We need an enclosed bench-top pipetting robot for small research and hospital labs, where people now prepare twelve samples by hand. It cleans them on magnetic beads, six at a time, and loads them into our twelve-lane cartridge (76 x 38 x 6 mm, 24 wells). The cartridge then gets up to 450 V across its lanes and is tilted toward the front by at least 40 degrees. The deck also has to hold two ANSI/SLAS 96-well plates, 96 tips, waste, and three strips of twelve 0.2 ml tubes, two of them kept at 45 °C. Our tips take 200 microlitres and need 25 N each to seat. Crossing the whole deck should take 2 seconds at most.

It gets a piece of bench 1000 mm wide and 750 deep. Shut, it may be 700 high; open, there is 1200 clear above the bench. People walk past right in front, so nothing may swing out at them. Keep it under 140 kg. It runs on 100 to 240 V and may draw 1000 W at most. With the door open, the axes and the high voltage must be dead; IEC 61010-1 applies. Buffer will get spilled inside.

We expect 150 a year, sold through dealers whose technicians install and repair it with hand tools. Parts and labour should stay under 9,000 euros. We're a metal shop that cuts, bends and machines. Mouldings are bought in, and I can pay for eight moulds at most, none for a part longer than 400 mm. Three fitters do all the assembly, so parts should locate each other wherever they can.

## Design

## What loads the machine

Liquid weighs almost nothing. The hard case is seating six tips: 6 × 25 = 150 N, pushing up at the nozzles, which hang 110 mm ahead of the beam that carries them. The other cases are accelerating the head, lifting a large door by hand, and keeping 500 V away from fingers and buffer.

## One bridge, held at both ends

| Choice | Taken | Rejected, and why |
|---|---|---|
| Gantry | 15 × 90 mm beam on two Y rails | The same beam on one rail: at tip pick-up, with the head up to 338 mm out, it twists 0.0025 rad against 0.0012 |
| Upright frames | 10 mm aluminium plate | Steel: the three weigh 52 kg instead of 18, which takes 120 kg to 154 |
| Beads | Magnets that ride with the tips | A magnet under one well: the beads stay in that well, so every wash has to be carried to them and away again |
| Door | Slides up | Top hinge: a 600 mm door sweeps the aisle |
| Position | Steppers counted from home sensors | Servos with encoders on six axes: dearer, and the cost aim is tight |

At mid-span the twist is 8.8 N m × 310 mm / (26 GPa × 90,600 mm⁴) = 0.0012 rad. With the nozzles 287 mm below the beam's middle, as they are at tip pick-up, they shift about 0.3 mm. I accept that, because the force exists only while tips are seated.

The X rail takes about 16 N m of roll. Across its 24 mm width that is 670 N a side; a 12 mm rail would see twice as much. On the Z slide, nozzles and screw are 62 mm apart front to back, so 150 N gives 9.3 N m, or 207 N on each of two blocks 45 mm apart. The screw also stands 42 mm to the right of the row's middle, which adds 140 N sideways on each block.

## Force on each axis

I take running torque as 0.6 of holding torque. From motor to axis, belts and the ball screw together pass 0.9 of it, lead screws and the worm 0.35. Moving masses are estimates, still to be weighed.

| Axis | Needs | Gets |
|---|---|---|
| Y | 9.3 kg × 5 m/s² = 47 N | 1 N m × 0.54 × 2 / 9.55 mm = 113 N |
| X | 4.8 kg × 5 m/s² = 24 N | 0.5 N m × 0.54 / 6.37 mm = 42 N |
| Z | 150 N | 0.3 N m × 0.54 × 2π / 4 mm = 254 N |
| Pistons | 13 N of springs plus the tips' grip and the seals' friction | 0.3 N m × 0.21 × 2π / 2 mm = 198 N |
| Tilt | 8 N × 62 mm = 0.5 N m | 0.3 N m × 0.6 × 30 × 0.35 = 1.9 N m |

One cross shaft drives a belt at each end of the bridge, which keeps the two ends in step. The ball screw can run back, so the Z motor has a power-off brake. The piston screw and the worm lock themselves.

## Metering, stripping and holding beads

Six 4 mm pistons hang in one ram. 16 mm of stroke displaces 12.57 mm² × 16 = 201 microlitres. The next 9 mm pushes a sprung plate that throws the tips off, so stripping needs no motor of its own. The pistons float 0.25 mm each way in the ram and are guided by their barrels alone, so the two need not line up exactly.

Six magnets come down against the tips on a slide that leans 25 degrees. Drawn up, they are above the stripper.

## The cartridge station

The cradle tilts 45 degrees on a shaft ahead of it. When it is level, its rear lies on a set screw, so pressing on it does not load the worm. The 24 platinum electrodes sit in a hinged fixture, whose hinge is within 1 mm of the height of their ends, so they enter the wells almost straight. Each 0.5 mm wire stands 1.2 mm off the middle of a 4.2 mm well, which leaves 0.65 mm to the wall and room for a tip. A wedge latch pulls the fixture down without play.

## A door that rises

The door weighs about 65 N and two tape balancers carry 62. Two 12 N magnets hold it shut, so it takes 27 N to start it. Two 20 N magnets hold it up. With one balancer gone, about half the door (65 / 2 = 32.5 N) hangs on the 20 N magnet on that side, which can let go above people's forearms. So before release a mechanical catch must be added that carries the raised door's full 65 N and has to be released by hand before the door comes down. The model has none yet: a place has to be worked out where it engages by itself, lets the sliders and the head pass, and is within a hand's reach.

The grip reaches out to 286 mm from the middle, and the bushes' middles are 107 mm apart in height. With plain bushes at a friction of 0.2, a pull near the grip's end can meet 2 × 0.2 × 280 / 107 = 1.05 times itself in friction, and the door can jam. Ball bushings avoid this.

## Making 150 a year

| Pieces | Material | Process, and what it asks |
|---|---|---|
| Base plate | Steel S235, 8 mm | Laser, drill, zinc |
| Frames, deck | Aluminium 6061-T6, 10 mm | Laser; on the two rail frames, foot, rail seat and cross-member seats milled in one set-up |
| Beam, cross members | 6061-T6 flat bar | Sawn, ends milled to length |
| Carriage, slide, shelf, ram | 6061-T6 | Milled; dowelled, except the ram |
| Panels, liners | Steel DC01, 1.5 mm | Laser, bent where needed, powder coated |
| Hood | Aluminium 5052-H32, 1.5 mm | Laser, corners rolled |
| Six front covers | ABS, 3 mm walls | Moulded; open at the back, 0.6 degrees of draft |
| Door skins | ABS, 12 and 16 mm | Routed; at 572 mm wide they exceed the mould limit |
| Screen rim | PA12 | Printed from powder, no tool |
| Cylinder block | Acetal | Milled |
| Nozzles, pistons, pillars | Stainless 303 | Turned; pistons and pillars also ground |
| Latch, bin, stripper | Stainless 304 | Laser, bent where needed; the bin's corners welded shut |

Rails, screws, motors, belts, bearings, balancers, power supply, computer and touch screen are bought.

## Cables and the open door

Three cable chains follow Y, X and Z. Small boards on the bridge and the head split the trunk cable, so each motor and sensor there has its own plug. A coded door switch with two contacts drops two relays in series, which cut the motor drivers and the electrode supply. Power supply, computer, motion board and electrode supply stand in the right-hand column, behind a liner. Under the deck, close to the cartridge station, the electrode supply would lie where spilt buffer collects. On the middle frame it is 170 mm above the base plate, which takes about 0.77 m more of 500 V lead.

## Order of assembly and service

The base plate lies on trestles and takes posts, left frame, deck, cross shaft and middle frame. A dowel and a diamond pin set each rail frame. The cross members close the frame before the bridge goes in, so its shims suit the final gap. Head, right frame, feet, liners, covers, door and panels follow.

The pipettor is built and leak-tested on the bench, then goes on to the Z slide with dowels and screws. Keys reach the Y belts' tensioners through holes in the liners.

## Check against the brief

| Target | Verdict |
|---|---|
| 1000 × 750 × 700 mm | Met: about 895 × 672 × 630, which leaves 78 mm of depth for the mains plug |
| 1200 mm clear when open | Met: 1038 |
| Nothing swings out | Met |
| 140 kg | Met: 120 |
| All labware in reach | Met, but thinly: 10 mm to spare sideways at the tube strips, 8 mm downward at tip pick-up and 4 mm toward the front over the waste bin |
| Deck crossed in 2 s | Met: 370 mm at 250 mm/s, about 1.5 s |
| 200 microlitres | Met: 201, as the 1 mm of stroke above takes up the piston comb's 0.1 mm of play; accuracy to be tested |
| 25 N a tip | Force met: 254 N for 150; the seal to be tested |
| 450 V | Not shown under load: the supply reaches 500 V, but its 2 mA leave 0.17 mA for each of twelve lanes, so a filled lane needs at least 2.7 megohms. The buyer has to give its resistance; if that is lower, a stronger supply must go in |
| 40 degree tilt | Met: 45 |
| 45 °C | To be tested, with a 30 W mat |
| Mains, 1000 W | Met: a 200 W supply for 100 to 240 V draws about 235 W |
| Dead when open; IEC 61010-1 | Missed: the standard also covers falling parts, and the raised door still needs its catch. Cut-off designed in; that and spills are to be tested |
| Spills | Anodised, coated and stainless surfaces; to be tested, above all where liquid goes that runs through the deck's openings. The electrode supply is out of its way in the right-hand column, but its 500 V lead still passes 14 mm above the base plate, and nothing holds it up between the supply and the cradle: before release it needs clamps under the deck. Power supply and computer stand on that plate, and nothing seals the middle frame's foot against creeping liquid: the joint must be sealed or both units raised |
| Eight moulds, 400 mm | Met: six, the longest 343 mm |
| Hand-tool service | To be tested. For installing, the model has no lifting points yet; 120 kg needs them, or a written way of lifting it on to the bench |
| Parts locate each other | Mostly met: bridge shims, the X rail, belt tension, the column covers' studs and the cradle's level screw are still set by hand |
| Three fitters, 150 a year | Not shown: that is 50 machines a fitter, and the assembly hours have to be timed |
| 9,000 euros | Not costed, so parts and labour must still be priced; steppers without encoders, laser-cut frames and routed door skins serve it |

Weak spots I accept: the beam's twist while tips are seated; and the raised door is held only near its foot, so its top gives when pushed.

Still open: only Z reports a stall, and the other axes do not notice lost steps until they next home, by when a sample may have had the wrong well or volume. The control must home them after every run and reject the run if a count is off.

design.py (build123d, millimetres) builds the pieces and their assembly, and ends with product, the parts list, where each made piece names the folder of its shop programs. Its other words: bodies: what moves as one, the first standing still; joins: how the copies of a body hold; joints: a tree, each at 0 in the pose drawn; stops: copies that meet at the end of a range; couples: gears, screws, belts and cables; followers: pushed along until they touch; springs: their two ends; cables: drawn only; order: each copy with the way it comes from, and how far; show: about six seconds of the product at work; yearly: how many are made in a year; spec: the ratings, loads, sizes and flows of such a product; drives: what moves each axis; tools: tool points with their payload. Part 1 of 5:

FILE: design.py
"""Enclosed six-channel sample preparation robot: cabinet, sliding door, XYZ gantry, pipettor, magnet, heater and tilting cartridge station."""

import math
from functools import cache

from build123d import *


X, Y, Z = Vector(1, 0, 0), Vector(0, 1, 0), Vector(0, 0, 1)
SIDES = (-1, 1)
SHEET, BEND = 1.5, 1.5  # panels, liners and brackets: thickness and inside radius
LEAD_IN = 0.4  # chamfer at the mouth of a seat
DOWEL_PRESS, DOWEL_PLAY = 0.02, 0.02  # a dowel's seat is reamed this much under size, and the hole that slips over it this much over
DOWEL_D, DOWEL_L = 6, 20
WELL_PITCH = 9  # ANSI/SLAS 4
CHANNELS = [(k - 2.5) * WELL_PITCH for k in range(6)]
COLUMNS = [(k - 5.5) * WELL_PITCH for k in range(12)]
ROWS = [(k - 3.5) * WELL_PITCH for k in range(8)]


def place(at, z_dir, x_dir):
    return Location(Plane(Vector(at), x_dir=x_dir, z_dir=z_dir))


# ---- Cabinet. The door's face is y = 0.
HALF_WIDTH, HEIGHT, BACK = 445, 630, 565
SKIRT_Z, BAND_Z, BAND_PROUD, SEAM = 33, (139, 286), 4, 1
CHAMBER_X, CHAMBER_HALF = -97, 287
BASE_Z = (35, 43)
FRAME_T, FRAME_Y = 10, (34, BACK - SHEET)
FRAME_OUT, FRAME_TOP = HALF_WIDTH - SHEET, HEIGHT - SHEET - BEND
FRAME_HALF = CHAMBER_X + FRAME_OUT - FRAME_T
SEAT_DEPTH, SEAT_SPARE, SEAT_R = 0.5, 3, 6.5  # Y rails and cross members lie in seats, milled in one set-up with the frame's foot
SEAT_HALF = FRAME_HALF + SEAT_DEPTH
FRAME_X = (-FRAME_OUT + FRAME_T / 2, CHAMBER_X + FRAME_HALF + FRAME_T / 2, FRAME_OUT - FRAME_T / 2)
FEET = [(s * 390, y, BASE_Z[0]) for s in SIDES for y in (110, 500)]
MEMBER_W, MEMBER_Z = 40, (606, 626)
LINER_Y, LINER_TOP, LINER_FLANGE = (FRAME_Y[0] - SHEET, 448), 605, 20
MEMBER_Y = (FRAME_Y[0] + MEMBER_W / 2, LINER_Y[1] + SHEET + MEMBER_W / 2)
BRIDGE_OPENING_Y, BRIDGE_OPENING_Z = 172, (410, 528)
LINER_SLOT_Y, LINER_SLOT_Z = (175, 400), (200, 211)
PLINTH_Z, TOP_FLANGE_Z, TOP_TONGUE_Y = 188, 600, 20
DECK_Z, DECK_T, DECK_Y, DECK_HALF = 172, 10, (28, 400), 308
SILL_HALF, GUIDE_NOTCH_Y = 261, 90
POSTS = [(-370, 170), (-370, 380), (170, 115), (170, 380), (CHAMBER_X, 320), (30, 50)]
POST_D, POST_L, POST_THREAD_L = 20, DECK_Z - DECK_T - BASE_Z[1], 15
AT_BASE, AT_DECK, AT_CHAMBER = Pos(0, 0, BASE_Z[0]), Pos(0, 0, DECK_Z), Pos(CHAMBER_X, 0, 0)
AT_FRAMES = [Pos(x, 0, 0) for x in FRAME_X]
# A dowel at the front and a diamond pin at the rear of each frame set the two Y rails parallel. The pin's lands lie across the frame, and give 0.18 each way along it
AT_FRAME_DOWELS = [at * Pos(0, y, BASE_Z[0]) for at in AT_FRAMES[:2] for y in (130, 460)]
DIAMOND_D, DIAMOND_LAND, DIAMOND_RELIEF = 5.95, 1, 30
AT_MEMBERS = [Pos(CHAMBER_X, y, sum(MEMBER_Z) / 2) for y in MEMBER_Y]
AT_SIDE_PANELS = [Pos(s * (HALF_WIDTH - SHEET / 2), 0, 0) for s in SIDES]
AT_TOP, AT_REAR = Pos(0, 0, HEIGHT), Pos(0, FRAME_Y[1], 0)
AT_LINERS = [Pos(CHAMBER_X + s * CHAMBER_HALF, 0, 0) for s in SIDES]

# ---- Front covers and screen pod
COVER_WALL, COVER_DEPTH, BOSS_D, BOSS_CORED, DRAFT = 3, LINER_Y[0], 6, 9, 0.6
RIB_T, GUSSET, COVER_FILLET, POD_INNER_BLEND = 1.2, 12, COVER_WALL / 2, 10
CORNER_X, CORNER_R = (-HALF_WIDTH, -385), 25
COLUMN_X, COLUMN_R = (191, HALF_WIDTH), 20
UPPER_Z, LOWER_Z = (BAND_Z[1] + SEAM, HEIGHT), (SKIRT_Z, BAND_Z[0] - SEAM)
CORNER_BOSS_X, COLUMN_BOSS_X, KEYHOLE = -418, (201, 420), (6, 6.5)
BOSS_Z = {"lower": (58, 122), "band": (155, 262), "upper": (310, 590)}
POD_X, POD_HALF, POD_R, POD_BLEND, POD_EDGE_R = 305, 102, 26, 11, 5
POD_LEAN, POD_FACE, POD_TOP, POD_FLOOR, POD_KNEE_R = 39, 160, (-2, 284), 88, 35
CHIN_SEAM = ((-12, LOWER_Z[1] - 1), (-60, 74))
SEAM_LEAN = 3.5  # on the column's sides the seam rises toward the back, as the moulds' halves shut on each other there
SCREEN_DOWN, SCREEN, RIM, BEZEL_T = 79, (132, 99), (146, 111), 2.5  # 6.5 inch screen
SCREEN_OPENING, SCREEN_BOLTS = (SCREEN[0] + 6.5, SCREEN[1] + 6.5), [(a * 82, b * 42) for a in SIDES for b in SIDES]
AT_CORNER, AT_COLUMN = Pos(CORNER_X[1], 0, 0), Pos(POD_X, 0, 0)
POD_SLOPE = Vector(0, -math.sin(math.radians(POD_LEAN)), -math.cos(math.radians(POD_LEAN)))
AT_SCREEN = Pos(Vector(POD_X, *POD_TOP) + POD_SLOPE * SCREEN_DOWN) * Rot(90 - POD_LEAN, 0, 0)

# ---- Door
DOOR_HALF, DOOR_SKIN, DOOR_FRAME_T, DOOR_LIFT = 286, 12, 4, 408
DOOR_EDGE_R, BAND_EDGE_R = 2, 3
WINDOW_HALF, WINDOW_Z, PANE_T, PANE_LEDGE = 256, (309, 556), 4, 6
GRIP_X, GRIP_Z, GRIP_PROUD = (4, DOOR_HALF), (30, 38), 8
GUIDE_X, GUIDE_Y, GUIDE_D = 274, 47, 12
BUFFER, CATCH_Y, CATCH_D, SHUT_CATCH_D, CATCH_PLATE_T = 10, 65, 12, 10, 2
SLIDER_W, SLIDER_Y, SLIDER_H, BALL_BUSH = 23, (DOOR_SKIN + DOOR_FRAME_T, 72), 40, (19, 28)  # ball bushing KH1228
SLIDER_Z = (BASE_Z[1] + BUFFER + SLIDER_H / 2, MEMBER_Z[0] - BUFFER - DOOR_LIFT - SLIDER_H / 2)
DOOR_SPRING, REEL_R, REEL_W, REEL_Z, HOOK_DROP = (12, 0.15), 28, 20, 584, 12
DOOR_SWITCH, DOOR_SWITCH_D, DOOR_SWITCH_L, ACTUATOR = (8, 144), 12, 25, (26, 13, 5)
AT_SLIDERS = [Pos(CHAMBER_X + s * GUIDE_X, GUIDE_Y, z) * Rot(0, turn, 0) for z, turn in zip(SLIDER_Z, (180, 0)) for s in SIDES]  # the lower pair is upside down
AT_BALANCERS = [Pos(CHAMBER_X + s * GUIDE_X, FRAME_Y[0] + MEMBER_W, sum(MEMBER_Z) / 2) for s in SIDES]
AT_SPRING_HOOKS = [at * place((0, SLIDER_Y[1] - GUIDE_Y, -HOOK_DROP), Y, Z) for at in AT_SLIDERS[2:]]
DOOR_SPRING_L = REEL_Z - SLIDER_Z[1] + HOOK_DROP
AT_GUIDES = [Pos(CHAMBER_X + s * GUIDE_X, GUIDE_Y, BASE_Z[1]) for s in SIDES]
AT_CATCHES = [Pos(CHAMBER_X + s * GUIDE_X, CATCH_Y, z) * Rot(turn, 0, 0) for z, turn in ((BASE_Z[1], 0), (MEMBER_Z[0], 180)) for s in SIDES]
AT_CATCH_PLATES = [at * Pos(0, CATCH_Y - GUIDE_Y, SLIDER_H / 2) for at in AT_SLIDERS]
AT_ACTUATOR = place((DOOR_SWITCH[0], DOOR_SKIN + DOOR_FRAME_T, DOOR_SWITCH[1]), Y, X)

# ---- Catalogue sizes
# Miniature profile guides: rail width, height, hole pitch, hole, counterbore; block width, length, height over all, screw spacing across and along.
MGN15 = dict(w=15, h=10, pitch=40, hole=3.5, sink=6, block_w=32, block_l=42, top=16, across=25, along=20, thread=4)
MGN12 = dict(w=12, h=8, pitch=25, hole=3.5, sink=6, block_w=27, block_l=35, top=13, across=20, along=15, thread=3.5)
MGW12 = dict(w=24, h=8.5, pitch=40, hole=4.5, sink=8, block_w=40, block_l=46, top=14, across=28, along=15, thread=3.6)
RAIL_SINK = 4.5
# Stepper motors: square, body length, pilot, bolt square, thread and its depth, shaft.
NEMA23 = dict(square=56.4, length=56, pilot=38.1, bolts=47.14, thread=4, deep=7, shaft=6.35)
NEMA17 = dict(square=42, length=40, pilot=22, bolts=31, thread=3, deep=4.5, shaft=5)
NEMA11 = dict(square=28, length=32, pilot=22, bolts=23, thread=2.5, deep=3.5, shaft=5)
SHAFT_L, SHAFT_FLAT, SET_SEAT = 24, 0.5, 1
BELT_PITCH, BELT_T, BELT_GRIP, PULLEY_HUB = 2, 1.4, 0.3, 7  # GT2; two jaws pinch its back, each BELT_GRIP off its middle
TOOTH_GROOVE = (1.2, 0.8)  # width and depth of a jaw's groove for a GT2 tooth
# Flanged ball bearings: bore, outside, width, the flange's diameter and thickness, and the inner ring's outside.
F688 = dict(bore=8, d=16, w=5, flange=18, lip=1, inner=11)
F608 = dict(bore=8, d=22, w=7, flange=25, lip=1.5, inner=12)
BEARING_SEAT, Z_BEARING_SEAT, SPACER_L = 15.99, 21.99, 5  # M7; the shafts are ground to 8 k5
SHOULDER_THREAD_L, CLINCH_HOLE = 6, 4.2
SENSOR, SENSOR_HOLE = (23, 8, 7.5), 16  # rectangular proximity sensor, sensing at its end
STANDOFF_L, BOARD_T = 10, 1.6


def pitch_radius(teeth):
    return teeth * BELT_PITCH / (2 * math.pi)


def square(side):
    return [(a * side / 2, b * side / 2) for a in SIDES for b in SIDES]


def rail_holes(guide, length):
    count = int((length - 12) // guide["pitch"]) + 1
    return [(k - (count - 1) / 2) * guide["pitch"] for k in range(count)]


# ---- Y axis, behind the liners
BRIDGE_Y, BRIDGE_Z, Y_RANGE = 280, 477, (-100, 100)
BEAM_T, BEAM_H, END_PLATE_T, END_PLATE_L, SHIM_T = 15, 90, 10, 108, 0.5
BEAM_HALF = SEAT_HALF - MGN15["top"] - SHIM_T - END_PLATE_T
Y_RAIL_L, Y_BLOCK_SPACING, Y_RAIL_Y = 300, 60, BRIDGE_Y + BEAM_T / 2
Y_STOP, Y_STOP_L = Y_RANGE[1] + END_PLATE_L / 2, 25  # the stop pins reach past the blocks to the end plates
Y_FLAG, LONG_DOWEL_L, RAIL_PIN, HOME_GAP = (25, 30), 24, (4, 12), 1  # at its hard stop a flag is HOME_GAP from its sensor
Y_TEETH, Y_MOTOR_TEETH, Y_WHEEL_TEETH, Y_BELT_W, Y_BELT_OFF = 30, 20, 40, 9, 12
JAW_T, JAW_L, JAW_SCREW = 5, 32, 10
CROSS_Y, CROSS_Z, CROSS_D = 490, BRIDGE_Z - BEAM_H / 2 - JAW_T - pitch_radius(Y_TEETH), 8
Y_IDLER_Y, Y_MOTOR_DROP, IDLER_PLATE_T, IDLER_SCREW, TAKE_UP = 105, 80, 5, 20, 4
REDUCTION_X = FRAME_X[1] + FRAME_T / 2 + 8
CROSS_X = (FRAME_X[0] - 1, REDUCTION_X + 14)


def on_frame(side, off, y, z, x_dir=Y):
    """A place off the inner face of the frame on that side of the chamber, its z pointing into the chamber."""
    return place((CHAMBER_X + side * (FRAME_HALF - off), y, z), -side * X, x_dir)


AT_Y_RAILS = [on_frame(s, -SEAT_DEPTH, Y_RAIL_Y, BRIDGE_Z) for s in SIDES]
AT_Y_BLOCKS = [at * Pos(s * Y_BLOCK_SPACING / 2, 0, 0) for at in AT_Y_RAILS for s in SIDES]
AT_Y_BUFFERS = [on_frame(side, 0, Y_RAIL_Y + s * (Y_STOP + BUFFER / 2), BRIDGE_Z - 12) for side in SIDES for s in SIDES]
AT_RAIL_PINS = [on_frame(side, -FRAME_T, Y_RAIL_Y + s * 100, BRIDGE_Z - (MGN15["w"] + RAIL_PIN[0]) / 2) for side in SIDES for s in SIDES]  # the rails lie on them
AT_Y_HOME = on_frame(1, 0, Y_RAIL_Y + Y_RANGE[1] + Y_FLAG[0] + DOWEL_D / 2 + HOME_GAP, BRIDGE_Z + Y_FLAG[1], -Y)
AT_CROSS_BEARINGS = [on_frame(s, 1 - F688["w"], CROSS_Y, CROSS_Z) for s in SIDES]
AT_CROSS_SPACERS = [on_frame(s, 1, CROSS_Y, CROSS_Z) for s in SIDES]
AT_Y_PULLEYS = [on_frame(s, Y_BELT_OFF, CROSS_Y, CROSS_Z, Z) for s in SIDES]
AT_Y_WHEEL = place((REDUCTION_X, CROSS_Y, CROSS_Z), X, Z)
AT_Y_MOTOR = place((CHAMBER_X + FRAME_HALF, CROSS_Y, CROSS_Z - Y_MOTOR_DROP), X, -Z)
AT_Y_PINION = place((REDUCTION_X, CROSS_Y, CROSS_Z - Y_MOTOR_DROP), -X, -Z)
AT_IDLER_PLATES = [on_frame(s, 0, Y_IDLER_Y, CROSS_Z) for s in SIDES]
AT_Y_IDLERS = [at * Pos(0, 0, IDLER_PLATE_T) for at in AT_IDLER_PLATES]
AT_CROSS_SHAFT = place((CROSS_X[0], CROSS_Y, CROSS_Z), X, Z)
AT_REDUCTION = place((REDUCTION_X, CROSS_Y, CROSS_Z), X, -Z)
AT_Y_BELTS = [on_frame(s, Y_BELT_OFF, Y_IDLER_Y, CROSS_Z) for s in SIDES]

# ---- Bridge. Its origin is the middle of the beam's face.
AT_BRIDGE = Pos(CHAMBER_X, BRIDGE_Y, BRIDGE_Z)
AT_END_PLATES = [AT_BRIDGE * place((s * BEAM_HALF, BEAM_T / 2, 0), Z, s * X) for s in SIDES]
AT_JAWS = [at * Pos(END_PLATE_T / 2, 0, -BEAM_H / 2 - JAW_T) * Rot(turn, 0, 0) for at in AT_END_PLATES for turn in (0, 180)]
# Dowels clock the end plates on the beam, and pins in the end plates rest on the blocks while shims are chosen and the screws go in
AT_BEAM_DOWELS = [at * place((END_PLATE_T, 0, s * 20), -X, Y) for at in AT_END_PLATES for s in SIDES]
AT_REST_PINS = [at * place((0, s * Y_BLOCK_SPACING / 2, (MGN15["block_w"] + DOWEL_D) / 2), X, Y) for at in AT_END_PLATES for s in SIDES]
AT_Y_FLAG = AT_END_PLATES[1] * place((0, *Y_FLAG), X, Y)
HEAD_X, X_RANGE = 63, (-347, 23)
X_RAIL_L, X_RAIL_X, X_RAIL_Z, X_BLOCK_SPACING = 485, -14, 4, 48
X_DOG, X_FLAG = (30, 31), (60, 40.5)  # steel pins in the carriage's back, above the blocks: one meets the stop pins, the other the home sensor
X_ENDS = [HEAD_X - CHAMBER_X + end for end in X_RANGE]
X_TEETH, X_BELT_W, X_BELT_Y, X_BELT_Z, X_BELT_X, ANCHOR_JAW_L = 20, 6, -5, -24, (-278, 262), 40
AT_X_RAIL = AT_BRIDGE * place((X_RAIL_X, 0, X_RAIL_Z), -Y, X)
AT_X_BLOCKS = [AT_BRIDGE * place((HEAD_X - CHAMBER_X + s * X_BLOCK_SPACING / 2, 0, X_RAIL_Z), -Y, X) for s in SIDES]
AT_X_BUFFERS = [AT_BRIDGE * place((x + X_DOG[0] + s * (DOWEL_D + BUFFER) / 2, 0, X_DOG[1]), -Y, X) for s, x in zip(SIDES, X_ENDS)]
AT_X_HOME = AT_BRIDGE * place((X_ENDS[1] + X_FLAG[0] + DOWEL_D / 2 + HOME_GAP, 0, X_FLAG[1]), -Y, -X)
AT_X_MOTOR = AT_BRIDGE * place((X_BELT_X[1], BEAM_T, X_BELT_Z), -Y, Z)
AT_X_PULLEY = AT_BRIDGE * place((X_BELT_X[1], X_BELT_Y, X_BELT_Z), Y, Z)
AT_X_IDLER = AT_BRIDGE * place((X_BELT_X[0], 0, X_BELT_Z), -Y, X)
AT_X_BELT = AT_BRIDGE * place((X_BELT_X[0], X_BELT_Y, X_BELT_Z), -Y, X)
X_TRAY_L, Y_TRAY_L, TRAY_W, TRAY_FLANGE, CHAIN_D, CHAIN_RISE, CHAIN_MOUTH = 400, 240, 46, 20, 9, 10, -30
AT_X_TRAY = AT_BRIDGE * Pos(-53, BEAM_T, -3)
AT_Y_TRAY = place((CHAMBER_X + FRAME_HALF, 250, 350), Z, Y)
AT_X_CHAIN_FIXED = AT_X_TRAY * place((65, 23, 0), Z, X)
AT_Y_CHAIN_FIXED = AT_Y_TRAY * place((40, 37, 0), Z, X)
AT_Y_CHAIN_MOVING = AT_BRIDGE * place((FRAME_HALF - 37, BEAM_T / 2, -BEAM_H / 2), -Z, Y)
BRIDGE_BOARD = (92, 40)
AT_BRIDGE_BOARD = AT_X_TRAY * Pos(152, 23, STANDOFF_L)

# ---- Head. Its origin is on the beam's face, level with the ends of the raised nozzles.
NOZZLE_Z, NOZZLE_Y, Z_RANGE = 312, -110, (-130, 2)
AT_HEAD = Pos(HEAD_X, BRIDGE_Y, NOZZLE_Z)
HOOD_HALF, HOOD_Y, HOOD_Z, HOOD_R, HOOD_NOTCH = 74, (-150, -MGW12["top"]), (-72, 288), 25, (36, 6)
# What the hood hides
CARRIAGE_T, CARRIAGE_Z, CARRIAGE_HALF = 8, (-70, 228), HOOD_HALF - SHEET
CARRIAGE_Y = (-MGW12["top"] - CARRIAGE_T, -MGW12["top"])
Z_RAIL_L, Z_RAIL_Z, Z_BLOCK_Z = 210, 96.5, (138, 183)
Z_SCREW, Z_MOTOR, Z_LEAD, Z_TEETH = (42, -48), (-44, -48), 4, 30
Z_PLATE_Z, Z_PLATE_HALF, Z_PLATE_FRONT, Z_BELT_Z = (CARRIAGE_Z[1], CARRIAGE_Z[1] + 12), 68, -70, 251
Z_SCREW_END, BALL_NUT_D, BALL_NUT_L, BALL_NUT_FLANGE = 50, 26, 34, (46, 28, 10)  # ball nut 1004: flange diameter, flats and thickness
BALL_NUT_BOLTS = [(a * 18 * math.sin(math.radians(30)), b * 18 * math.cos(math.radians(30))) for a in SIDES for b in SIDES]
BALL_SCREW_THREAD = (Z_BELT_Z + X_BELT_W / 2 + 1.5 + PULLEY_HUB - Z_PLATE_Z[0] + F608["lip"], 11)
SLIDE_HALF, SLIDE_Y, SLIDE_Z, PLATE_T = 22, (CARRIAGE_Y[0] - MGN12["top"] - 10, CARRIAGE_Y[0] - MGN12["top"]), (120, 203), 10
SHELF_Z, SLIDE_TOP_Z = (SLIDE_Z[0] - PLATE_T, SLIDE_Z[0]), (SLIDE_Z[1], SLIDE_Z[1] + PLATE_T)
Z_STOPS, Z_STOP_X, Z_HOME_X = (SHELF_Z[0] + Z_RANGE[0], SLIDE_TOP_Z[1] + Z_RANGE[1]), 14, -30  # shelf and slide top reach back beside the rail to the stop pins and the sensor
P_SCREW_Y, P_LEAD, P_RANGE, P_SCREW_L, LEAD_NUT_BOLT, LEAD_NUT_T = -92, 2, (-25, 1), 83, 8, 3.5
PILLAR_X, PILLAR_D, PILLAR_SEAT, RAM_Z, RAM_Y, COMB_T = 32, 8, (8.1, 3), (153, 173), (-117, -78), 1.5
RAM_T = RAM_Z[1] - RAM_Z[0]
PISTON_D, PISTON_Z, PISTON_NECK, PISTON_FLOAT = 4, (104, 177), 2.6, 0.5  # the pistons float in the ram, and their barrels alone guide them
BARREL_Z, BARREL_HALF_T, BARREL_BORE, SEAL_SEAT = (38, SHELF_Z[0]), 10, (4.2, 34), (5.65, 1.3)
BARREL_SCREW_X, BARREL_DOWEL = 29.5, (3, 16)
# The nozzles take 200 microlitre tips, 51 long, whose socket is 5.1 at the O-ring; tips, piercers and sheaths are left out
NOZZLE_D, NOZZLE_COLLAR_D, NOZZLE_BORE, NOZZLE_THREAD, NOZZLE_RING_Z = 5, 7, 2, (5, 13), 3.5
NOZZLE_TAPER, NOZZLE_GROOVE, NOZZLE_RELIEF, NOZZLE_THROAT = 1.5, (3.4, 1.3), (3.9, 1.6), (2.5, 29)
NOZZLE_SEAL_SEAT, SEAL_LEAD_IN, NOZZLE_FLATS, NOZZLE_FLATS_Z = (5.55, 1.3), 0.2, 6, (26, 34)
STRIPPER_Z, STRIPPER_X, STRIPPER_ROD_D, STRIPPER_STROKE = (8, 11), 43, 5, 9
STRIPPER_HALF_T, STRIPPER_HOLE, STRIPPER_GUIDE = 7, 6.1, 5.1  # its holes pass 0.35 clear of the O-rings, and its rods have 0.05 of play a side
STRIPPER_TOP = RAM_Z[0] + P_RANGE[0] + STRIPPER_STROKE
STRIPPER_SPRING = dict(wire=0.6, outer=7.2, active_coils=10, free_length=30, fitted_length=22)
CLIP_T, BARREL_FOOT_Z = 0.7, BARREL_Z[0] + 12
PILLAR_FOOT_Z = SLIDE_Z[0] - PILLAR_SEAT[1]
PILLAR_CLIP_Z = (RAM_Z[0] + P_RANGE[0] - CLIP_T - PILLAR_FOOT_Z, RAM_Z[1] + P_RANGE[1] - PILLAR_FOOT_Z)
STRIPPER_CLIP_Z = BARREL_FOOT_Z + STRIPPER_SPRING["fitted_length"] - STRIPPER_Z[1]
PILLAR_GROUND_D, PILLAR_THREAD_L, STRIPPER_THREAD_L, RAM_BUSH_D = PILLAR_D - 0.02, 11.5, 7, 12
PILLAR_L, PISTON_L, STRIPPER_ROD_L = SLIDE_Z[1] - PILLAR_FOOT_Z, PISTON_Z[1] - PISTON_Z[0], STRIPPER_TOP - STRIPPER_Z[1]
PISTON_GROOVE = (RAM_Z[1] - PISTON_Z[0], RAM_Z[1] - PISTON_Z[0] + COMB_T + 0.1)
# The magnets ride on the Z slide. A slide that leans back brings them down against the tips, 28 above their ends, where they stay while the tips stand in a well;
# drawn up, they are above the stripper. Sizes along the slide count from the yoke's knee.
M_LEAN, M_RANGE, M_LEAD, M_SCREW_L = 25, (-2, 36), 2, 47
MAGNET, MAGNET_Z, TIP_R, YOKE_HALF, YOKE_Z = (6, 3), -15, 2, 27, (-19.5, -8)
M_SLIDE_T, M_BAR_HALF, M_BAR, M_STEM, M_NUT = 14, 35, (2, 18), (14, 38), (10, 10)
M_ROD, M_ROD_L, M_BUSH = (20, 3), 60, (6, 10, 20)
M_BLOCK_H, M_BLOCK_HALF = M_ROD_L - M_RANGE[1] + M_RANGE[0], (27, 16)
M_WEB_Y, M_FLANGE_Y, M_PILOT = (-94, -84), -60.5, NEMA11["pilot"] + 0.1
M_BRACKET_BOLTS = [(s * 14, -65) for s in SIDES]
HEAD_BOARD, CHAIN_ARM_Y = (120, 44), 48
# Dowels locate shelf and slide top on the Z slide, and the bearing plate on the carriage. The rail lies against two pins in the carriage, and two pins in the slide lie against its blocks.
SLIDE_DOWEL, SLIDE_DOWEL_X, HEAD_DOWEL, PLATE_DOWEL_X, DOWEL_REACH, Z_RAIL_PIN = (4, 16), 11, (3, 16), (-32, 47), 5, (3, 10)
# The four leads that follow Z hang in a cable chain to the left of the slide: the heights of its fixed and its moving end, and of its bow's middle
Z_CHAIN_X, Z_CHAIN_Z, Z_CHAIN_BOW, CHAIN_BRACKET_T, CHAIN_BRACKET_X = -63, (110, 160), 62, 4, (-36, -18)
SHELF_FRONT, LOOM_WAY = NOZZLE_Y - BARREL_HALF_T, (-68.3, -26.3)  # the loom comes down between the hood and the Z motor's corner


def on_carriage(x, z, x_dir=Z):
    return AT_HEAD * place((x, CARRIAGE_Y[0], z), -Y, x_dir)


AT_Z_RAIL = on_carriage(0, Z_RAIL_Z)
AT_Z_BLOCKS = [on_carriage(0, z) for z in Z_BLOCK_Z]
AT_Z_RAIL_PINS = [on_carriage(-(MGN12["w"] + Z_RAIL_PIN[0]) / 2, Z_RAIL_Z + s * 75) * Pos(0, 0, -CARRIAGE_T) for s in SIDES]
AT_BLOCK_PINS = [AT_HEAD * place((-(MGN12["block_w"] + HEAD_DOWEL[0]) / 2, SLIDE_Y[0], z), Y, X) for z in Z_BLOCK_Z]
AT_SLIDE_DOWELS = [AT_HEAD * place((s * SLIDE_DOWEL_X, sum(SLIDE_Y) / 2, z - way * DOWEL_REACH), way * Z, X) for way, z in zip(SIDES, SLIDE_Z) for s in SIDES]
AT_PLATE_DOWELS = [AT_HEAD * Pos(x, sum(CARRIAGE_Y) / 2, Z_PLATE_Z[0] - DOWEL_REACH) for x in PLATE_DOWEL_X]
AT_Z_CHAIN_FIXED = on_carriage(Z_CHAIN_X, Z_CHAIN_Z[0])
AT_Z_CHAIN_MOVING = AT_HEAD * place((Z_CHAIN_X, SHELF_FRONT, Z_CHAIN_Z[1]), Y, Z)
AT_Z_BUFFERS = [on_carriage(Z_STOP_X, z + s * BUFFER / 2) for s, z in zip(SIDES, Z_STOPS)]
AT_X_PINS = [on_carriage(x, z + BRIDGE_Z - NOZZLE_Z) * Rot(180, 0, 0) for x, z in (X_DOG, X_FLAG)]
AT_Z_HOME = on_carriage(Z_HOME_X, SHELF_Z[1] + Z_RANGE[1] + HOME_GAP, -Z)
AT_Z_SCREW = AT_HEAD * Pos(*Z_SCREW, Z_PLATE_Z[0] - F608["lip"])
AT_Z_BEARINGS = [AT_HEAD * place((*Z_SCREW, z - s * (F608["w"] - F608["lip"])), s * Z, X) for s, z in zip(SIDES, Z_PLATE_Z)]
AT_BALL_NUT = AT_HEAD * Pos(*Z_SCREW, SLIDE_TOP_Z[1])
AT_Z_MOTOR = AT_HEAD * place((*Z_MOTOR, Z_PLATE_Z[0]), Z, -Y)
AT_Z_PINION = AT_HEAD * place((*Z_MOTOR, Z_BELT_Z), -Z, -Y)
AT_Z_PULLEY = AT_HEAD * Pos(*Z_SCREW, Z_BELT_Z)
AT_P_MOTOR = AT_HEAD * place((0, P_SCREW_Y, SLIDE_TOP_Z[1]), -Z, -X)
AT_P_NUT = AT_HEAD * Pos(0, P_SCREW_Y, RAM_Z[1])
AT_PILLARS = [AT_HEAD * Pos(s * PILLAR_X, P_SCREW_Y, PILLAR_FOOT_Z) for s in SIDES]
AT_BARREL_DOWELS = [AT_HEAD * place((s * BARREL_SCREW_X, NOZZLE_Y + s * 6.5, SHELF_Z[1]), -Z, X) for s in SIDES]
AT_CHANNELS = [AT_HEAD * Pos(x, NOZZLE_Y, 0) for x in CHANNELS]
AT_STRIPPER_RODS = [AT_HEAD * Pos(s * STRIPPER_X, NOZZLE_Y, STRIPPER_Z[1]) for s in SIDES]
AT_P_HOME = AT_HEAD * place((0, SLIDE_Y[0], RAM_Z[1] + P_RANGE[1] + HOME_GAP), -Y, -Z)
YOKE_OFF = (M_SLIDE_T + SHEET) / 2
AT_M_SLIDE = AT_HEAD * Pos(0, NOZZLE_Y + TIP_R + MAGNET[1] + SHEET / 2, YOKE_Z[1]) * Rot(-M_LEAN, 0, 0) * Pos(0, YOKE_OFF, M_RANGE[1])
M_WAY = Plane(AT_M_SLIDE).z_dir
AT_M_BLOCK = AT_M_SLIDE * Pos(0, 0, M_BAR[1] - M_RANGE[0])
AT_M_MOTOR = AT_M_BLOCK * place((0, 0, M_BLOCK_H), -Z, -Y)
AT_M_RODS = [AT_M_SLIDE * Pos(s * M_ROD[0], M_ROD[1], M_BAR[1]) for s in SIDES]
AT_M_SEATS = [AT_M_BLOCK * Pos(s * M_ROD[0], M_ROD[1], 0) for s in SIDES]
AT_M_BUSHES = [at * Pos(0, 0, M_BLOCK_H - M_BUSH[2]) for at in AT_M_SEATS]  # flush on top, where the guides' heads end the stroke
AT_M_NUT = AT_M_SLIDE * place((0, 0, M_STEM[1]), -Z, Y)
AT_M_HOME = AT_M_BLOCK * place((-M_BLOCK_HALF[0], -5, HOME_GAP), -X, -Z)
AT_YOKE_KNEE = AT_M_SLIDE * Pos(0, -YOKE_OFF, 0) * Rot(M_LEAN, 0, 0)
AT_MAGNETS = [AT_YOKE_KNEE * place((x, -SHEET / 2, MAGNET_Z - YOKE_Z[1]), -Y, X) for x in CHANNELS]
AT_BELT_ANCHOR = Pos(HEAD_X, BRIDGE_Y, BRIDGE_Z + X_BELT_Z - pitch_radius(X_TEETH))
AT_CHAIN_ARM = AT_HEAD * Pos(0, 0, Z_PLATE_Z[1])
AT_X_CHAIN_MOVING = AT_CHAIN_ARM * place((41, BEAM_T + 23, 0), -Z, X)
AT_HEAD_BOARD = AT_CHAIN_ARM * Pos(0, 14, SHEET + STANDOFF_L)

# ---- Deck stations
PLATE_SIZE = (127.76, 85.48, 14.35)  # ANSI/SLAS 1 and 2
AT_PLATES = [AT_DECK * Pos(48, y, 0) for y in (120, 211)]
PIN_D, PLATE_CHAMFER, FENCE = 5, 7, (9, 80, 3)
PLATE_PINS = [(at * Pos(56, 45.5, 0)).position for at in AT_PLATES]
PLATE_KEYS = [(at * Pos(58.5, 37.5, 0)).position for at in AT_PLATES]  # inside the skirt's square corner; a reversed plate's cut corner sits on them
AT_FENCES = [at * Pos(64.1 + FENCE[0] / 2, 0, 0) for at in AT_PLATES]  # a plate's right end lies along its fence, so it cannot turn
CARRIER = (128, 86, 10)
AT_CARRIER = AT_DECK * Pos(CHAMBER_X, 222, 0)
CARRIER_PINS = [(AT_CARRIER * Pos(s * 59, 0, 0)).position for s in SIDES]
LOCATOR = (24, 10, 9)
AT_LOCATORS = [AT_PLATES[0] * Pos(66, -48, 0), AT_PLATES[0] * Pos(-69.1, -10, 0) * Rot(0, 0, 90), AT_PLATES[1] * Pos(-69.1, -2, 0) * Rot(0, 0, 90),
               AT_CARRIER * Pos(52, -48.2, 0), AT_CARRIER * Pos(-69.2, 0, 0) * Rot(0, 0, 90)]
SHEATH_HOLDER, SHEATH_ROWS = (76, 40, 3), (-10, 10)
AT_SHEATHS = AT_DECK * Pos(CHAMBER_X, 150, 0)
BIN, BIN_T, BIN_LIP, BIN_TAB, BIN_NOTCH, BIN_SUNK = (116, 74, 54), 1, 9, (16, 5), 3, 32
AT_BIN = AT_DECK * Pos(CHAMBER_X, 86, -BIN_SUNK)
AT_LOCATORS += [AT_BIN * Pos(s * (BIN[0] + LOCATOR[1] + 0.8) / 2, 22, BIN_SUNK) * Rot(0, 0, 90) for s in SIDES]  # they guide the bin
TANK, TANK_POCKET = (113.4, 24, 34), (90, 18, 31)
TANK_LID_W, TANK_PORT, TANK_PLAY = 25, 7.5, 0.2
AT_TANK = AT_BIN * Pos(0, BIN[1] / 2 - BIN_T - TANK_PLAY - TANK_LID_W / 2, BIN[2] - BIN_NOTCH)
HEATER, HEAT_BLOCK, HEAT_BLOCK_Y, HEAT_ROWS, SAMPLE_ROW = (130, 64, 24), (110, 21), 7, (1.5, 12.5), -20
HEAT_EAR_Z, HEAT_EAR_X, HEATER_TOP_SCREW = (-8, -2), 60.5, (45, -11)
TUBE_D, TUBE_TIP, TUBE_L, TUBE_TAPER, TUBE_WALL, STRIP_T = 6, 2.8, 20.8, 17, 0.4, 1  # 0.2 ml PCR tubes, whose lower half is a cone of 17 degrees
STRIP_KEY_D, STRIP_KEY_Z, STRIP_KEYS = 2.5, (-6, 4), [((COLUMNS[k] + COLUMNS[k + 1]) / 2, SAMPLE_ROW - 4) for k in (0, 7)]
LID_T, LID_PIVOT, LID_Z, LID_OPEN, LID_CATCH = 2, (28, 18), 25.5, 105, (59, -26)
TUBE_TOP, WELL_D = LID_Z - 0.2, (TUBE_D + 0.2, TUBE_TIP + 0.2)  # a strip sits in its wells' cones, clear of the block's top and of the lid
AT_HEATER = AT_DECK * Pos(-247, 240, 0)
AT_LID_SENSOR = AT_HEATER * place((58, -HEATER[1] / 2, HEATER[2]), -Y, Z)
SHOULDER_L = 2.6
AT_LID_PIVOTS = [AT_HEATER * place((s * HEATER[0] / 2, *LID_PIVOT), s * X, Y) for s in SIDES]

# ---- Cartridge station. Its origin is on the nest's top, under the fixture's housing.
AT_NEST = Pos(-259, 160, 180)
NEST_HALF, NEST_Y, NEST_T, TILT_RANGE = 50, (-73, 25), 16, (0, 45)
STATION_OPENING = ((-54, 54), (-98, 27))
CARTRIDGE, CARTRIDGE_Y, CARTRIDGE_KEY, FIXTURE_WINDOW = (76, 38, 6), -44, 8, (58, 22)
CARTRIDGE_LIP, CARTRIDGE_PLAY, FIXTURE_POCKET = 2.5, 0.4, 33.2
THRUST_PIN, THRUST_SLEEVE, THRUST_PRELOAD = (3, 4), (6, 7), 0.4  # a sprung pin at the cartridge's cut corner pushes it against the lip and the right wall
FIXTURE_SENSOR, FIXTURE_SENSOR_AT, FINE_PITCH = (5, 27), (-45, -40), 0.5
WELLS = [(x + shift, s * y) for s in SIDES for y, shift in ((4.5, 2.25), (9, -2.25)) for x in CHANNELS]
ELECTRODE_D, ELECTRODE_Z, ELECTRODE_BEND_R, ELECTRODE_BOARD = 0.5, (-3, 0.9), 0.8, (79, 53)
ELECTRODE_REACH, ELECTRODE_ASIDE = 10, 1.2  # each wire stands to the right in its well, 0.65 clear of the wall; the tips are taught 0.5 to the left
ELECTRODE_PADS = [(x + ELECTRODE_ASIDE, y + math.copysign(ELECTRODE_REACH, y)) for x, y in WELLS]
ELECTRODE_FEED, BOARD_DOWEL, BOARD_DOWEL_HOLE, BOARD_DOWELS = CHANNELS[4] + ELECTRODE_ASIDE, (2.5, 6), 2.55, [(s * 36.5, 0) for s in SIDES]
# Fixture, housing and latch swing up as one. Their hinge lies far back and level with the electrodes' ends, which therefore go straight down into the wells
FIXTURE_Z, FIXTURE_HINGE, FIXTURE_OPEN, FIXTURE_LUG = (3.6, 11.9), (10, -4), 30, (6, 5)
HINGE_PIN, HINGE_PLAY, NEST_TAIL_Y = (4, 10), 0.04, -1.5
NEST_TAIL = NEST_HALF - HINGE_PIN[1] + 0.1
# Sprung open, the fixture's roof lies on the nest's rear edge.
FIXTURE_ROOF = (Rot(FIXTURE_OPEN, 0, 0) * Pos(0, NEST_Y[1] - FIXTURE_HINGE[0], -FIXTURE_HINGE[1])).position.Z + FIXTURE_HINGE[1]
ELECTRODE_TOP = FIXTURE_Z[0] + 0.5
EYELET, EYELET_RIM, EYELET_HOLE = (1, 2), (1.6, 0.25), 1.1  # crimped on each wire and soldered into the board; its rim sets the wire's depth in the well
HOUSING_Y, HOUSING_H, LATCH_T, LATCH_Z, LATCH_SCREW_X, LATCH_STROKE = (-25, NEST_Y[1]), 26, 2, (18, 27), 30, 8
LATCH_POST, LATCH_POST_AT, SHOULDER_HEAD, TONGUE_HALF = (4, 14), (-2.5, -6), (7, 2.4), 5  # the latch's tongue lies on the fixture and forks under the head of a post in the nest
# The fork is a wedge that draws the fixture down on to the nest. It comes to rest against the post's head, and its slots leave it travel to spare
FORK_Y, WEDGE_TIP, WEDGE_ANGLE, LATCH_SPARE, LATCH_SLOT, POST_SEAT = (-13, 1), 0.5, 10, 1.5, 4.6, (6, 0.6)
FIXTURE_SPRING, FIXTURE_SPRING_AT, SPRING_SEATS = dict(wire=0.6, outer=6, active_coils=11, free_length=30, fitted_length=15), (44.5, -10), (4, 2)
# The tilt drive under the deck. Its shaft lies ahead of the nest, whose rear lies on a set screw, so that no load on the level nest reaches the worm
TILT_Y, TILT_Z, TILT_D, PILLOW_T, PILLOW_HALF = -86, -37, 8, 12, 22
LUG_BORE, LUG_T, LUG_R, LUG_Y = 8.02, 10, 11, (-72, -46)
REST, REST_Y, LEVEL_SCREW_Y = (40, 35, 20), 12, 19
PILLOW_X = NEST_HALF + SPACER_L + 1
PILLOW_TOP = DECK_Z - DECK_T - AT_NEST.position.Z - TILT_Z
GEARBOX_L, GEARBOX_BOLTS = 30, [(a * 15, z) for a in SIDES for z in (0, -14)]
TILT_SHAFT_X = (-PILLOW_X - PILLOW_T - GEARBOX_L, PILLOW_X + PILLOW_T)
AT_TILT = AT_NEST * Pos(0, TILT_Y, TILT_Z)
AT_LUGS = [AT_TILT * Pos(s * (NEST_HALF - LUG_T / 2), 0, 0) for s in SIDES]
AT_PILLOWS = [AT_TILT * place((s * PILLOW_X, 0, 0), Z, s * X) for s in SIDES]
AT_TILT_BEARINGS = [at * place((F688["w"] - 1, 0, 0), -X, Y) for at in AT_PILLOWS]
AT_TILT_SPACERS = [AT_TILT * place((s * NEST_HALF, 0, 0), s * X, Y) for s in SIDES]
AT_GEARBOX = AT_TILT * Pos(-PILLOW_X - PILLOW_T, 0, 0)
AT_REST = AT_NEST * Pos(0, 0, TILT_Z + PILLOW_TOP - REST[2])
AT_TILT_HOME = AT_NEST * place((REST[0] / 2, LEVEL_SCREW_Y, -NEST_T - HOME_GAP), X, Z)
AT_CARTRIDGE = AT_NEST * Pos(0, CARTRIDGE_Y, 0)
AT_ELECTRODE_BOARD = AT_CARTRIDGE * Pos(0, 0, FIXTURE_Z[0] - BOARD_T)
AT_BOARD_DOWELS = [AT_ELECTRODE_BOARD * Pos(*q, 0) for q in BOARD_DOWELS]
AT_THRUST_PIN = AT_CARTRIDGE * Pos((CARTRIDGE_KEY - CARTRIDGE[0]) / 2, (CARTRIDGE[1] - CARTRIDGE_KEY) / 2, -CARTRIDGE[2]) * Rot(0, 0, 135) * Pos(THRUST_PIN[0] / 2, 0, 0)
AT_ELECTRODES = [AT_CARTRIDGE * Pos(x, y, 0) * Rot(0, 0, 180 * (y < 0)) * Pos(0, -ELECTRODE_REACH, 0) for x, y in ELECTRODE_PADS]
AT_HINGE_PINS = [AT_NEST * place((s * NEST_TAIL, *FIXTURE_HINGE), s * X, Y) for s in SIDES]
AT_CARTRIDGE_SENSOR = AT_NEST * place((0, CARTRIDGE_Y - 3, -NEST_T), -Z, -Y)
AT_FIXTURE_SENSOR = AT_NEST * Pos(*FIXTURE_SENSOR_AT, -0.3)
AT_LATCH_SCREWS = [AT_NEST * place((s * LATCH_SCREW_X, HOUSING_Y[0], sum(LATCH_Z) / 2), -Y, X) for s in SIDES]
AT_LATCH_POST = AT_NEST * Pos(*LATCH_POST_AT, -POST_SEAT[1])
AT_FIXTURE_SPRING = AT_NEST * Pos(*FIXTURE_SPRING_AT, SPRING_SEATS[1] - FIXTURE_SPRING["fitted_length"])
NEST_CABLE_WAY = (-25, 8)

# ---- Electrics, in the column
MOTION_BOARD = (200, 130)
AT_MOTION_BOARD = place((FRAME_X[1] + FRAME_T / 2 + STANDOFF_L, 200, 260), X, Y)
AT_SUPPLY, AT_COMPUTER = Pos(345, 365, BASE_Z[1]), Pos(362, 150, BASE_Z[1])
AT_HV = place((FRAME_X[1] + FRAME_T / 2, 380, 250), X, Y)  # on the middle frame, its plugs facing down, out of reach of what runs through the deck
SUPPLY, COMPUTER, HV_MODULE, CASE_FLANGE = (115, 215, 30), (110, 150, 60), (80, 50, 25), (12, 2)
AT_FAN, AT_INLET = place((340, FRAME_Y[1], 480), -Y, X), place((340, BACK, 130), Y, X)
FAN, FAN_BOLTS, INLET_CUTOUT = (92, 25), 82.5, (28, 48)
CABLE_WINDOW, TRUNK_HOLE, HOME_HOLE, MOTOR_HOLE = ((135, 305), (85, 140)), (345, 377), (CROSS_Y, AT_Y_HOME.position.Z), (CROSS_Y, 260)
POD_HOLE, GROMMET_HOLES = (POD_X, 200), (44, 30)
AT_FRAME_GROMMETS = [place((FRAME_X[1] - FRAME_T / 2, *q), X, Y) for q in (TRUNK_HOLE, HOME_HOLE, MOTOR_HOLE)]
AT_LINER_GROMMET = place((POD_HOLE[0], LINER_Y[0], POD_HOLE[1]), Y, X)
TIE_BAR, TIE_BAR_RISE, TIE_BAR_HOLES = (184, 16), 40, [(s * 85, 0) for s in SIDES]
AT_TIE_BAR = place((FRAME_X[1] + FRAME_T / 2 + TIE_BAR_RISE, 210, 170), X, Y)
AT_TIE_STANDOFFS = [AT_TIE_BAR * Pos(*q, -TIE_BAR_RISE) for q in TIE_BAR_HOLES]
EARTH_LUG_T, LOCK_WASHER_T = 0.8, 0.5
# Earth points: on the base for the inlet, the two side panels and the top; on the panels left, right, top and rear.
AT_BASE_EARTHS = [place((x, y, BASE_Z[1]), Z, way) for x, y, way in ((300, 520, X), (-420, 400, Y), (420, 400, Y), (415, 530, -Y))]
AT_PANEL_EARTHS = [*[place((s * FRAME_OUT, 470, 150), -s * X, -Y) for s in SIDES], place((415, 520, HEIGHT - SHEET), -Z, -Y), place((385, FRAME_Y[1], 130), -Y, Z)]


def board_holes(size, inset=5):
    return [(a * (size[0] / 2 - inset), b * (size[1] / 2 - inset)) for a in SIDES for b in SIDES]


MOTION_HOLES = board_holes(MOTION_BOARD) + [(0, s * 30) for s in SIDES]
ELECTRODE_HOLES = [(a * 36.5, b * 18) for a in SIDES for b in SIDES]
# Sockets by reference: ways and the middle of the pin field. Up to XH_WAYS they are JST XH, above that Micro-Fit 3.0.
# Motors have 4 ways; heater, door switch, supply and electrode supply each have a count of their own, so that their leads fit nowhere else.
XH_WAYS = 8
MOTION_SOCKETS = {"J1": (7, -78.75, -55), "J2": (3, -62, -55), "J3": (6, -46, -55), "J4": (3, -30, -55), "J5": (3, -14, -55), "J6": (3, 2, -55), "J7": (3, 18, -55),
                  "J8": (5, 37.25, -55), "J9": (4, 56, -55), "J10": (8, 76, -55), "J11": (24, -10, 54), "J12": (4, 36, 55), "J13": (3, 56, 55), "J14": (2, 74, 55)}
BRIDGE_SOCKETS = {"J1": (24, 8, 9), "J2": (18, -18, -9), "J3": (4, 12, -10), "J4": (3, 28, -10)}
HEAD_SOCKETS = {"J1": (18, 22, 11), "J2": (4, -42, -11), "J3": (2, -27, -11), "J4": (4, -12, -11), "J5": (3, 4, -11), "J6": (3, 19, -11), "J7": (4, 40, -11), "J8": (3, -30, 11)}
BOARDS = [(AT_MOTION_BOARD, MOTION_SOCKETS), (AT_BRIDGE_BOARD, BRIDGE_SOCKETS), (AT_HEAD_BOARD, HEAD_SOCKETS)]
AT_STANDOFFS = [at * Pos(*p, -STANDOFF_L) for at, holes in ((AT_MOTION_BOARD, MOTION_HOLES), (AT_HEAD_BOARD, board_holes(HEAD_BOARD)), (AT_BRIDGE_BOARD, board_holes(BRIDGE_BOARD))) for p in holes]
# Cable clamps. A clamp's cable runs along its y, and its screw stands on its x.
LEAD_D, PAIR_D, LOOM_D, CLAMP_WALL, CLAMP_FOOT = 2.5, 5.5, 7, 0.8, (5, 1.5)
AT_LOOM_CLAMPS = [AT_HEAD_BOARD * Pos(*board_holes(HEAD_BOARD)[0], BOARD_T) * Pos(-LOOM_D / 2 - CLAMP_FOOT[0], 0, 0), on_carriage(Z_CHAIN_X - 3, Z_CHAIN_Z[0] + 30, X),
                  AT_HEAD * place((Z_CHAIN_X, SHELF_FRONT, Z_CHAIN_Z[1] + 26), Y, X)]
AT_PAIR_CLAMPS = [AT_HEAD * place((-47, SHELF_FRONT - CHAIN_BRACKET_T, 150), -Y, X), AT_HEAD * place((-49.5, -98, SHELF_Z[0]), -Z, X)]
AT_CABLE_CLAMPS = [AT_NEST * place((NEST_CABLE_WAY[0] + 12, NEST_CABLE_WAY[1], 0), Z, -Y), AT_NEST * place((ELECTRODE_FEED, -10, FIXTURE_ROOF), -Z, X),
                   AT_HEAD * place((-18, -98, SLIDE_TOP_Z[0]), -Z, -X)]


def behind_sheet(chain, standoffs=()):
    """The clinch nuts for a chain's end bracket and for a board's standoffs."""
    return [at * Pos(0, 0, -SHEET) * Rot(180, 0, 0) for at in [*[chain * Pos(s * 4, 0, 0) for s in SIDES], *standoffs]]


AT_CLINCH_NUTS = [behind_sheet(AT_Y_CHAIN_FIXED), behind_sheet(AT_X_CHAIN_FIXED, AT_STANDOFFS[-4:]), behind_sheet(AT_X_CHAIN_MOVING, AT_STANDOFFS[-8:-4])]

# ---- Fastenings. Set screws, and all screws in metal on what moves, go in with medium thread locker.
PITCH = {2.5: 0.45, 3: 0.5, 4: 0.7, 5: 0.8, 6: 1, 8: 1.25}
CLEARANCE = {2.5: 2.9, 2.9: 3.4, 3: 3.4, 4: 4.5, 5: 5.5, 6: 6.6}
TAPPING_PILOT = 2.3
STANDARDS = {"Cap": "ISO4762", "Button": "ISO7380", "Countersunk": "ISO10642", "Set": "ISO4026", "Tapping": "TAPPING"}
FASTENINGS = []


class Screws:
    """A pattern of like screws on one body: the seats of their heads in each of the places, the way their shanks point, and the thickness that they clamp."""

    def __init__(self, size, body, places, points, way, grip):
        kind, numbers = size.split()
        self.d, self.length = map(float, numbers.lstrip("M").split("x"))
        self.kind, self.piece, self.standard, self.body, self.grip = kind, f"{kind} screw {numbers}", f"{STANDARDS[kind]} {numbers}", body, grip
        self.seats = [at * Location(Plane(Vector(p), z_dir=-way)) for at in (places if isinstance(places, list) else [places]) for p in points]
        before = sum(len(other.seats) for other in FASTENINGS if other.piece == self.piece)
        self.copies = [f"{self.piece}-{before + k + 1}" for k in range(len(self.seats))]
        FASTENINGS.append(self)


def rail_screws(size, body, places, guide, length):
    seat = guide["h"] - RAIL_SINK
    return Screws(size, body, places, [(x, 0, seat) for x in rail_holes(guide, length)], -Z, seat)


def block_screws(size, body, places, guide, grip):
    return Screws(size, body, places, [(a * guide["along"] / 2, b * guide["across"] / 2, guide["top"] + grip) for a in SIDES for b in SIDES], -Z, grip)


def motor_screws(size, body, at, motor, grip):
    return Screws(size, body, at, [(*p, grip) for p in square(motor["bolts"])], -Z, grip)


def sensor_screw(body, at):
    return Screws("Cap M3x12", body, at, [(-SENSOR_HOLE, 0, SENSOR[2])], -Z, SENSOR[2])


def pulley_hub_z(belt):
    return belt / 2 + 1.5 + PULLEY_HUB / 2


def pulley_screw(body, at, bore, belt, sunk=SHAFT_FLAT):
    return Screws("Set M3x4", body, at, [(bore / 2 - sunk + 4, 0, pulley_hub_z(belt))], -X, 0)


def chain_screws(body, at, size="Cap M3x6"):
    return Screws(size, body, at, [(s * 4, 0, 2) for s in SIDES], -Z, 2)


def clamp_screws(body, places, d, size="Button M3x6", under=0):
    return Screws(size, body, places, [(d / 2 + CLAMP_FOOT[0], 0, CLAMP_FOOT[1])], -Z, CLAMP_FOOT[1] + under)


def board_screws(body, at, holes):
    return Screws("Button M3x6", body, at, [(*p, BOARD_T) for p in holes], -Z, BOARD_T)


def case_screws(at, size, xs):
    return Screws("Cap M4x8", "frame", at, [(x, s * (size[1] + CASE_FLANGE[0]) / 2, CASE_FLANGE[1]) for x in xs for s in SIDES], -Z, CASE_FLANGE[1])


def cover_screws(xs, level):
    return Screws("Tapping 2.9x9.5", "frame", Pos(), [(x, FRAME_Y[0], z) for x in xs for z in BOSS_Z[level]], -Y, SHEET)


BASE_T = BASE_Z[1] - BASE_Z[0]
FRAME_SCREWS = [Screws("Cap M5x20", "frame", at, [(0, y, BASE_Z[0]) for y in (90, 280, 500)], Z, BASE_T) for at in AT_FRAMES]
MEMBER_SCREWS = [Screws("Countersunk M5x20", "frame", AT_MEMBERS, [(s * (FRAME_HALF + FRAME_T), y, 0) for y in (-10, 10)], -s * X, FRAME_T - SEAT_DEPTH) for s in SIDES]
POST_SCREWS = Screws("Countersunk M6x20", "frame", Pos(), [(*p, BASE_Z[0]) for p in POSTS], Z, BASE_T)
DECK_SCREWS = Screws("Countersunk M6x20", "frame", AT_DECK, [(*p, 0) for p in POSTS], -Z, DECK_T)
SILL_SCREWS = Screws("Button M4x8", "frame", AT_CHAMBER, [(x, DECK_Y[0] - SHEET, z) for x in (-245, 245) for z in (sum(BASE_Z) / 2, DECK_Z - DECK_T / 2)], Y, SHEET)
LINER_FOOT_SCREWS = [Screws("Button M4x8", "frame", at, [(s * 12, y, DECK_Z + SHEET) for y in (105, 385)], -Z, SHEET) for s, at in zip(SIDES, AT_LINERS)]
LINER_FRONT_SCREWS = [Screws("Button M3x8", "frame", places, [(0, LINER_Y[0], z) for z in (100, 330, 560)], Y, SHEET) for places in (AT_FRAMES[:1], AT_FRAMES[1:])]
BACK_LINER_TOP_SCREWS = Screws("Button M4x8", "frame", AT_CHAMBER, [(x, LINER_Y[1], sum(MEMBER_Z) / 2) for x in (-240, -60, 60, 240)], Y, SHEET)
BACK_LINER_FOOT_SCREWS = Screws("Button M4x8", "frame", AT_CHAMBER, [(x, DECK_Y[1] + SHEET, DECK_Z - DECK_T / 2) for x in (-220, 0, 220)], -Y, SHEET)
SIDE_PANEL_SCREWS = [Screws("Button M4x8", "frame", Pos(), [(s * HALF_WIDTH, y, z) for y in (60, 540) for z in (70, 330, 580)], -s * X, SHEET) for s in SIDES]
TOP_SCREWS = [Screws("Button M4x8", "frame", Pos(), [(s * HALF_WIDTH, y, 612) for y in (100, 520)], -s * X, SHEET) for s in SIDES]
REAR_SCREWS = Screws("Button M4x8", "frame", AT_FRAMES, [(0, BACK, z) for z in (110, 350, 560)], -Y, SHEET)
CORNER_SCREWS = {level: cover_screws([CORNER_BOSS_X], level) for level in BOSS_Z}
COLUMN_SCREWS = {level: cover_screws(COLUMN_BOSS_X[1:], level) for level in BOSS_Z}
COLUMN_STUDS = {level: cover_screws(COLUMN_BOSS_X[:1], level) for level in BOSS_Z}  # set to a gauge beforehand, they slide into the liner's keyholes
SCREEN_SCREWS = Screws("Countersunk M3x8", "frame", AT_SCREEN, [(*p, 0) for p in SCREEN_BOLTS], -Z, COVER_WALL)
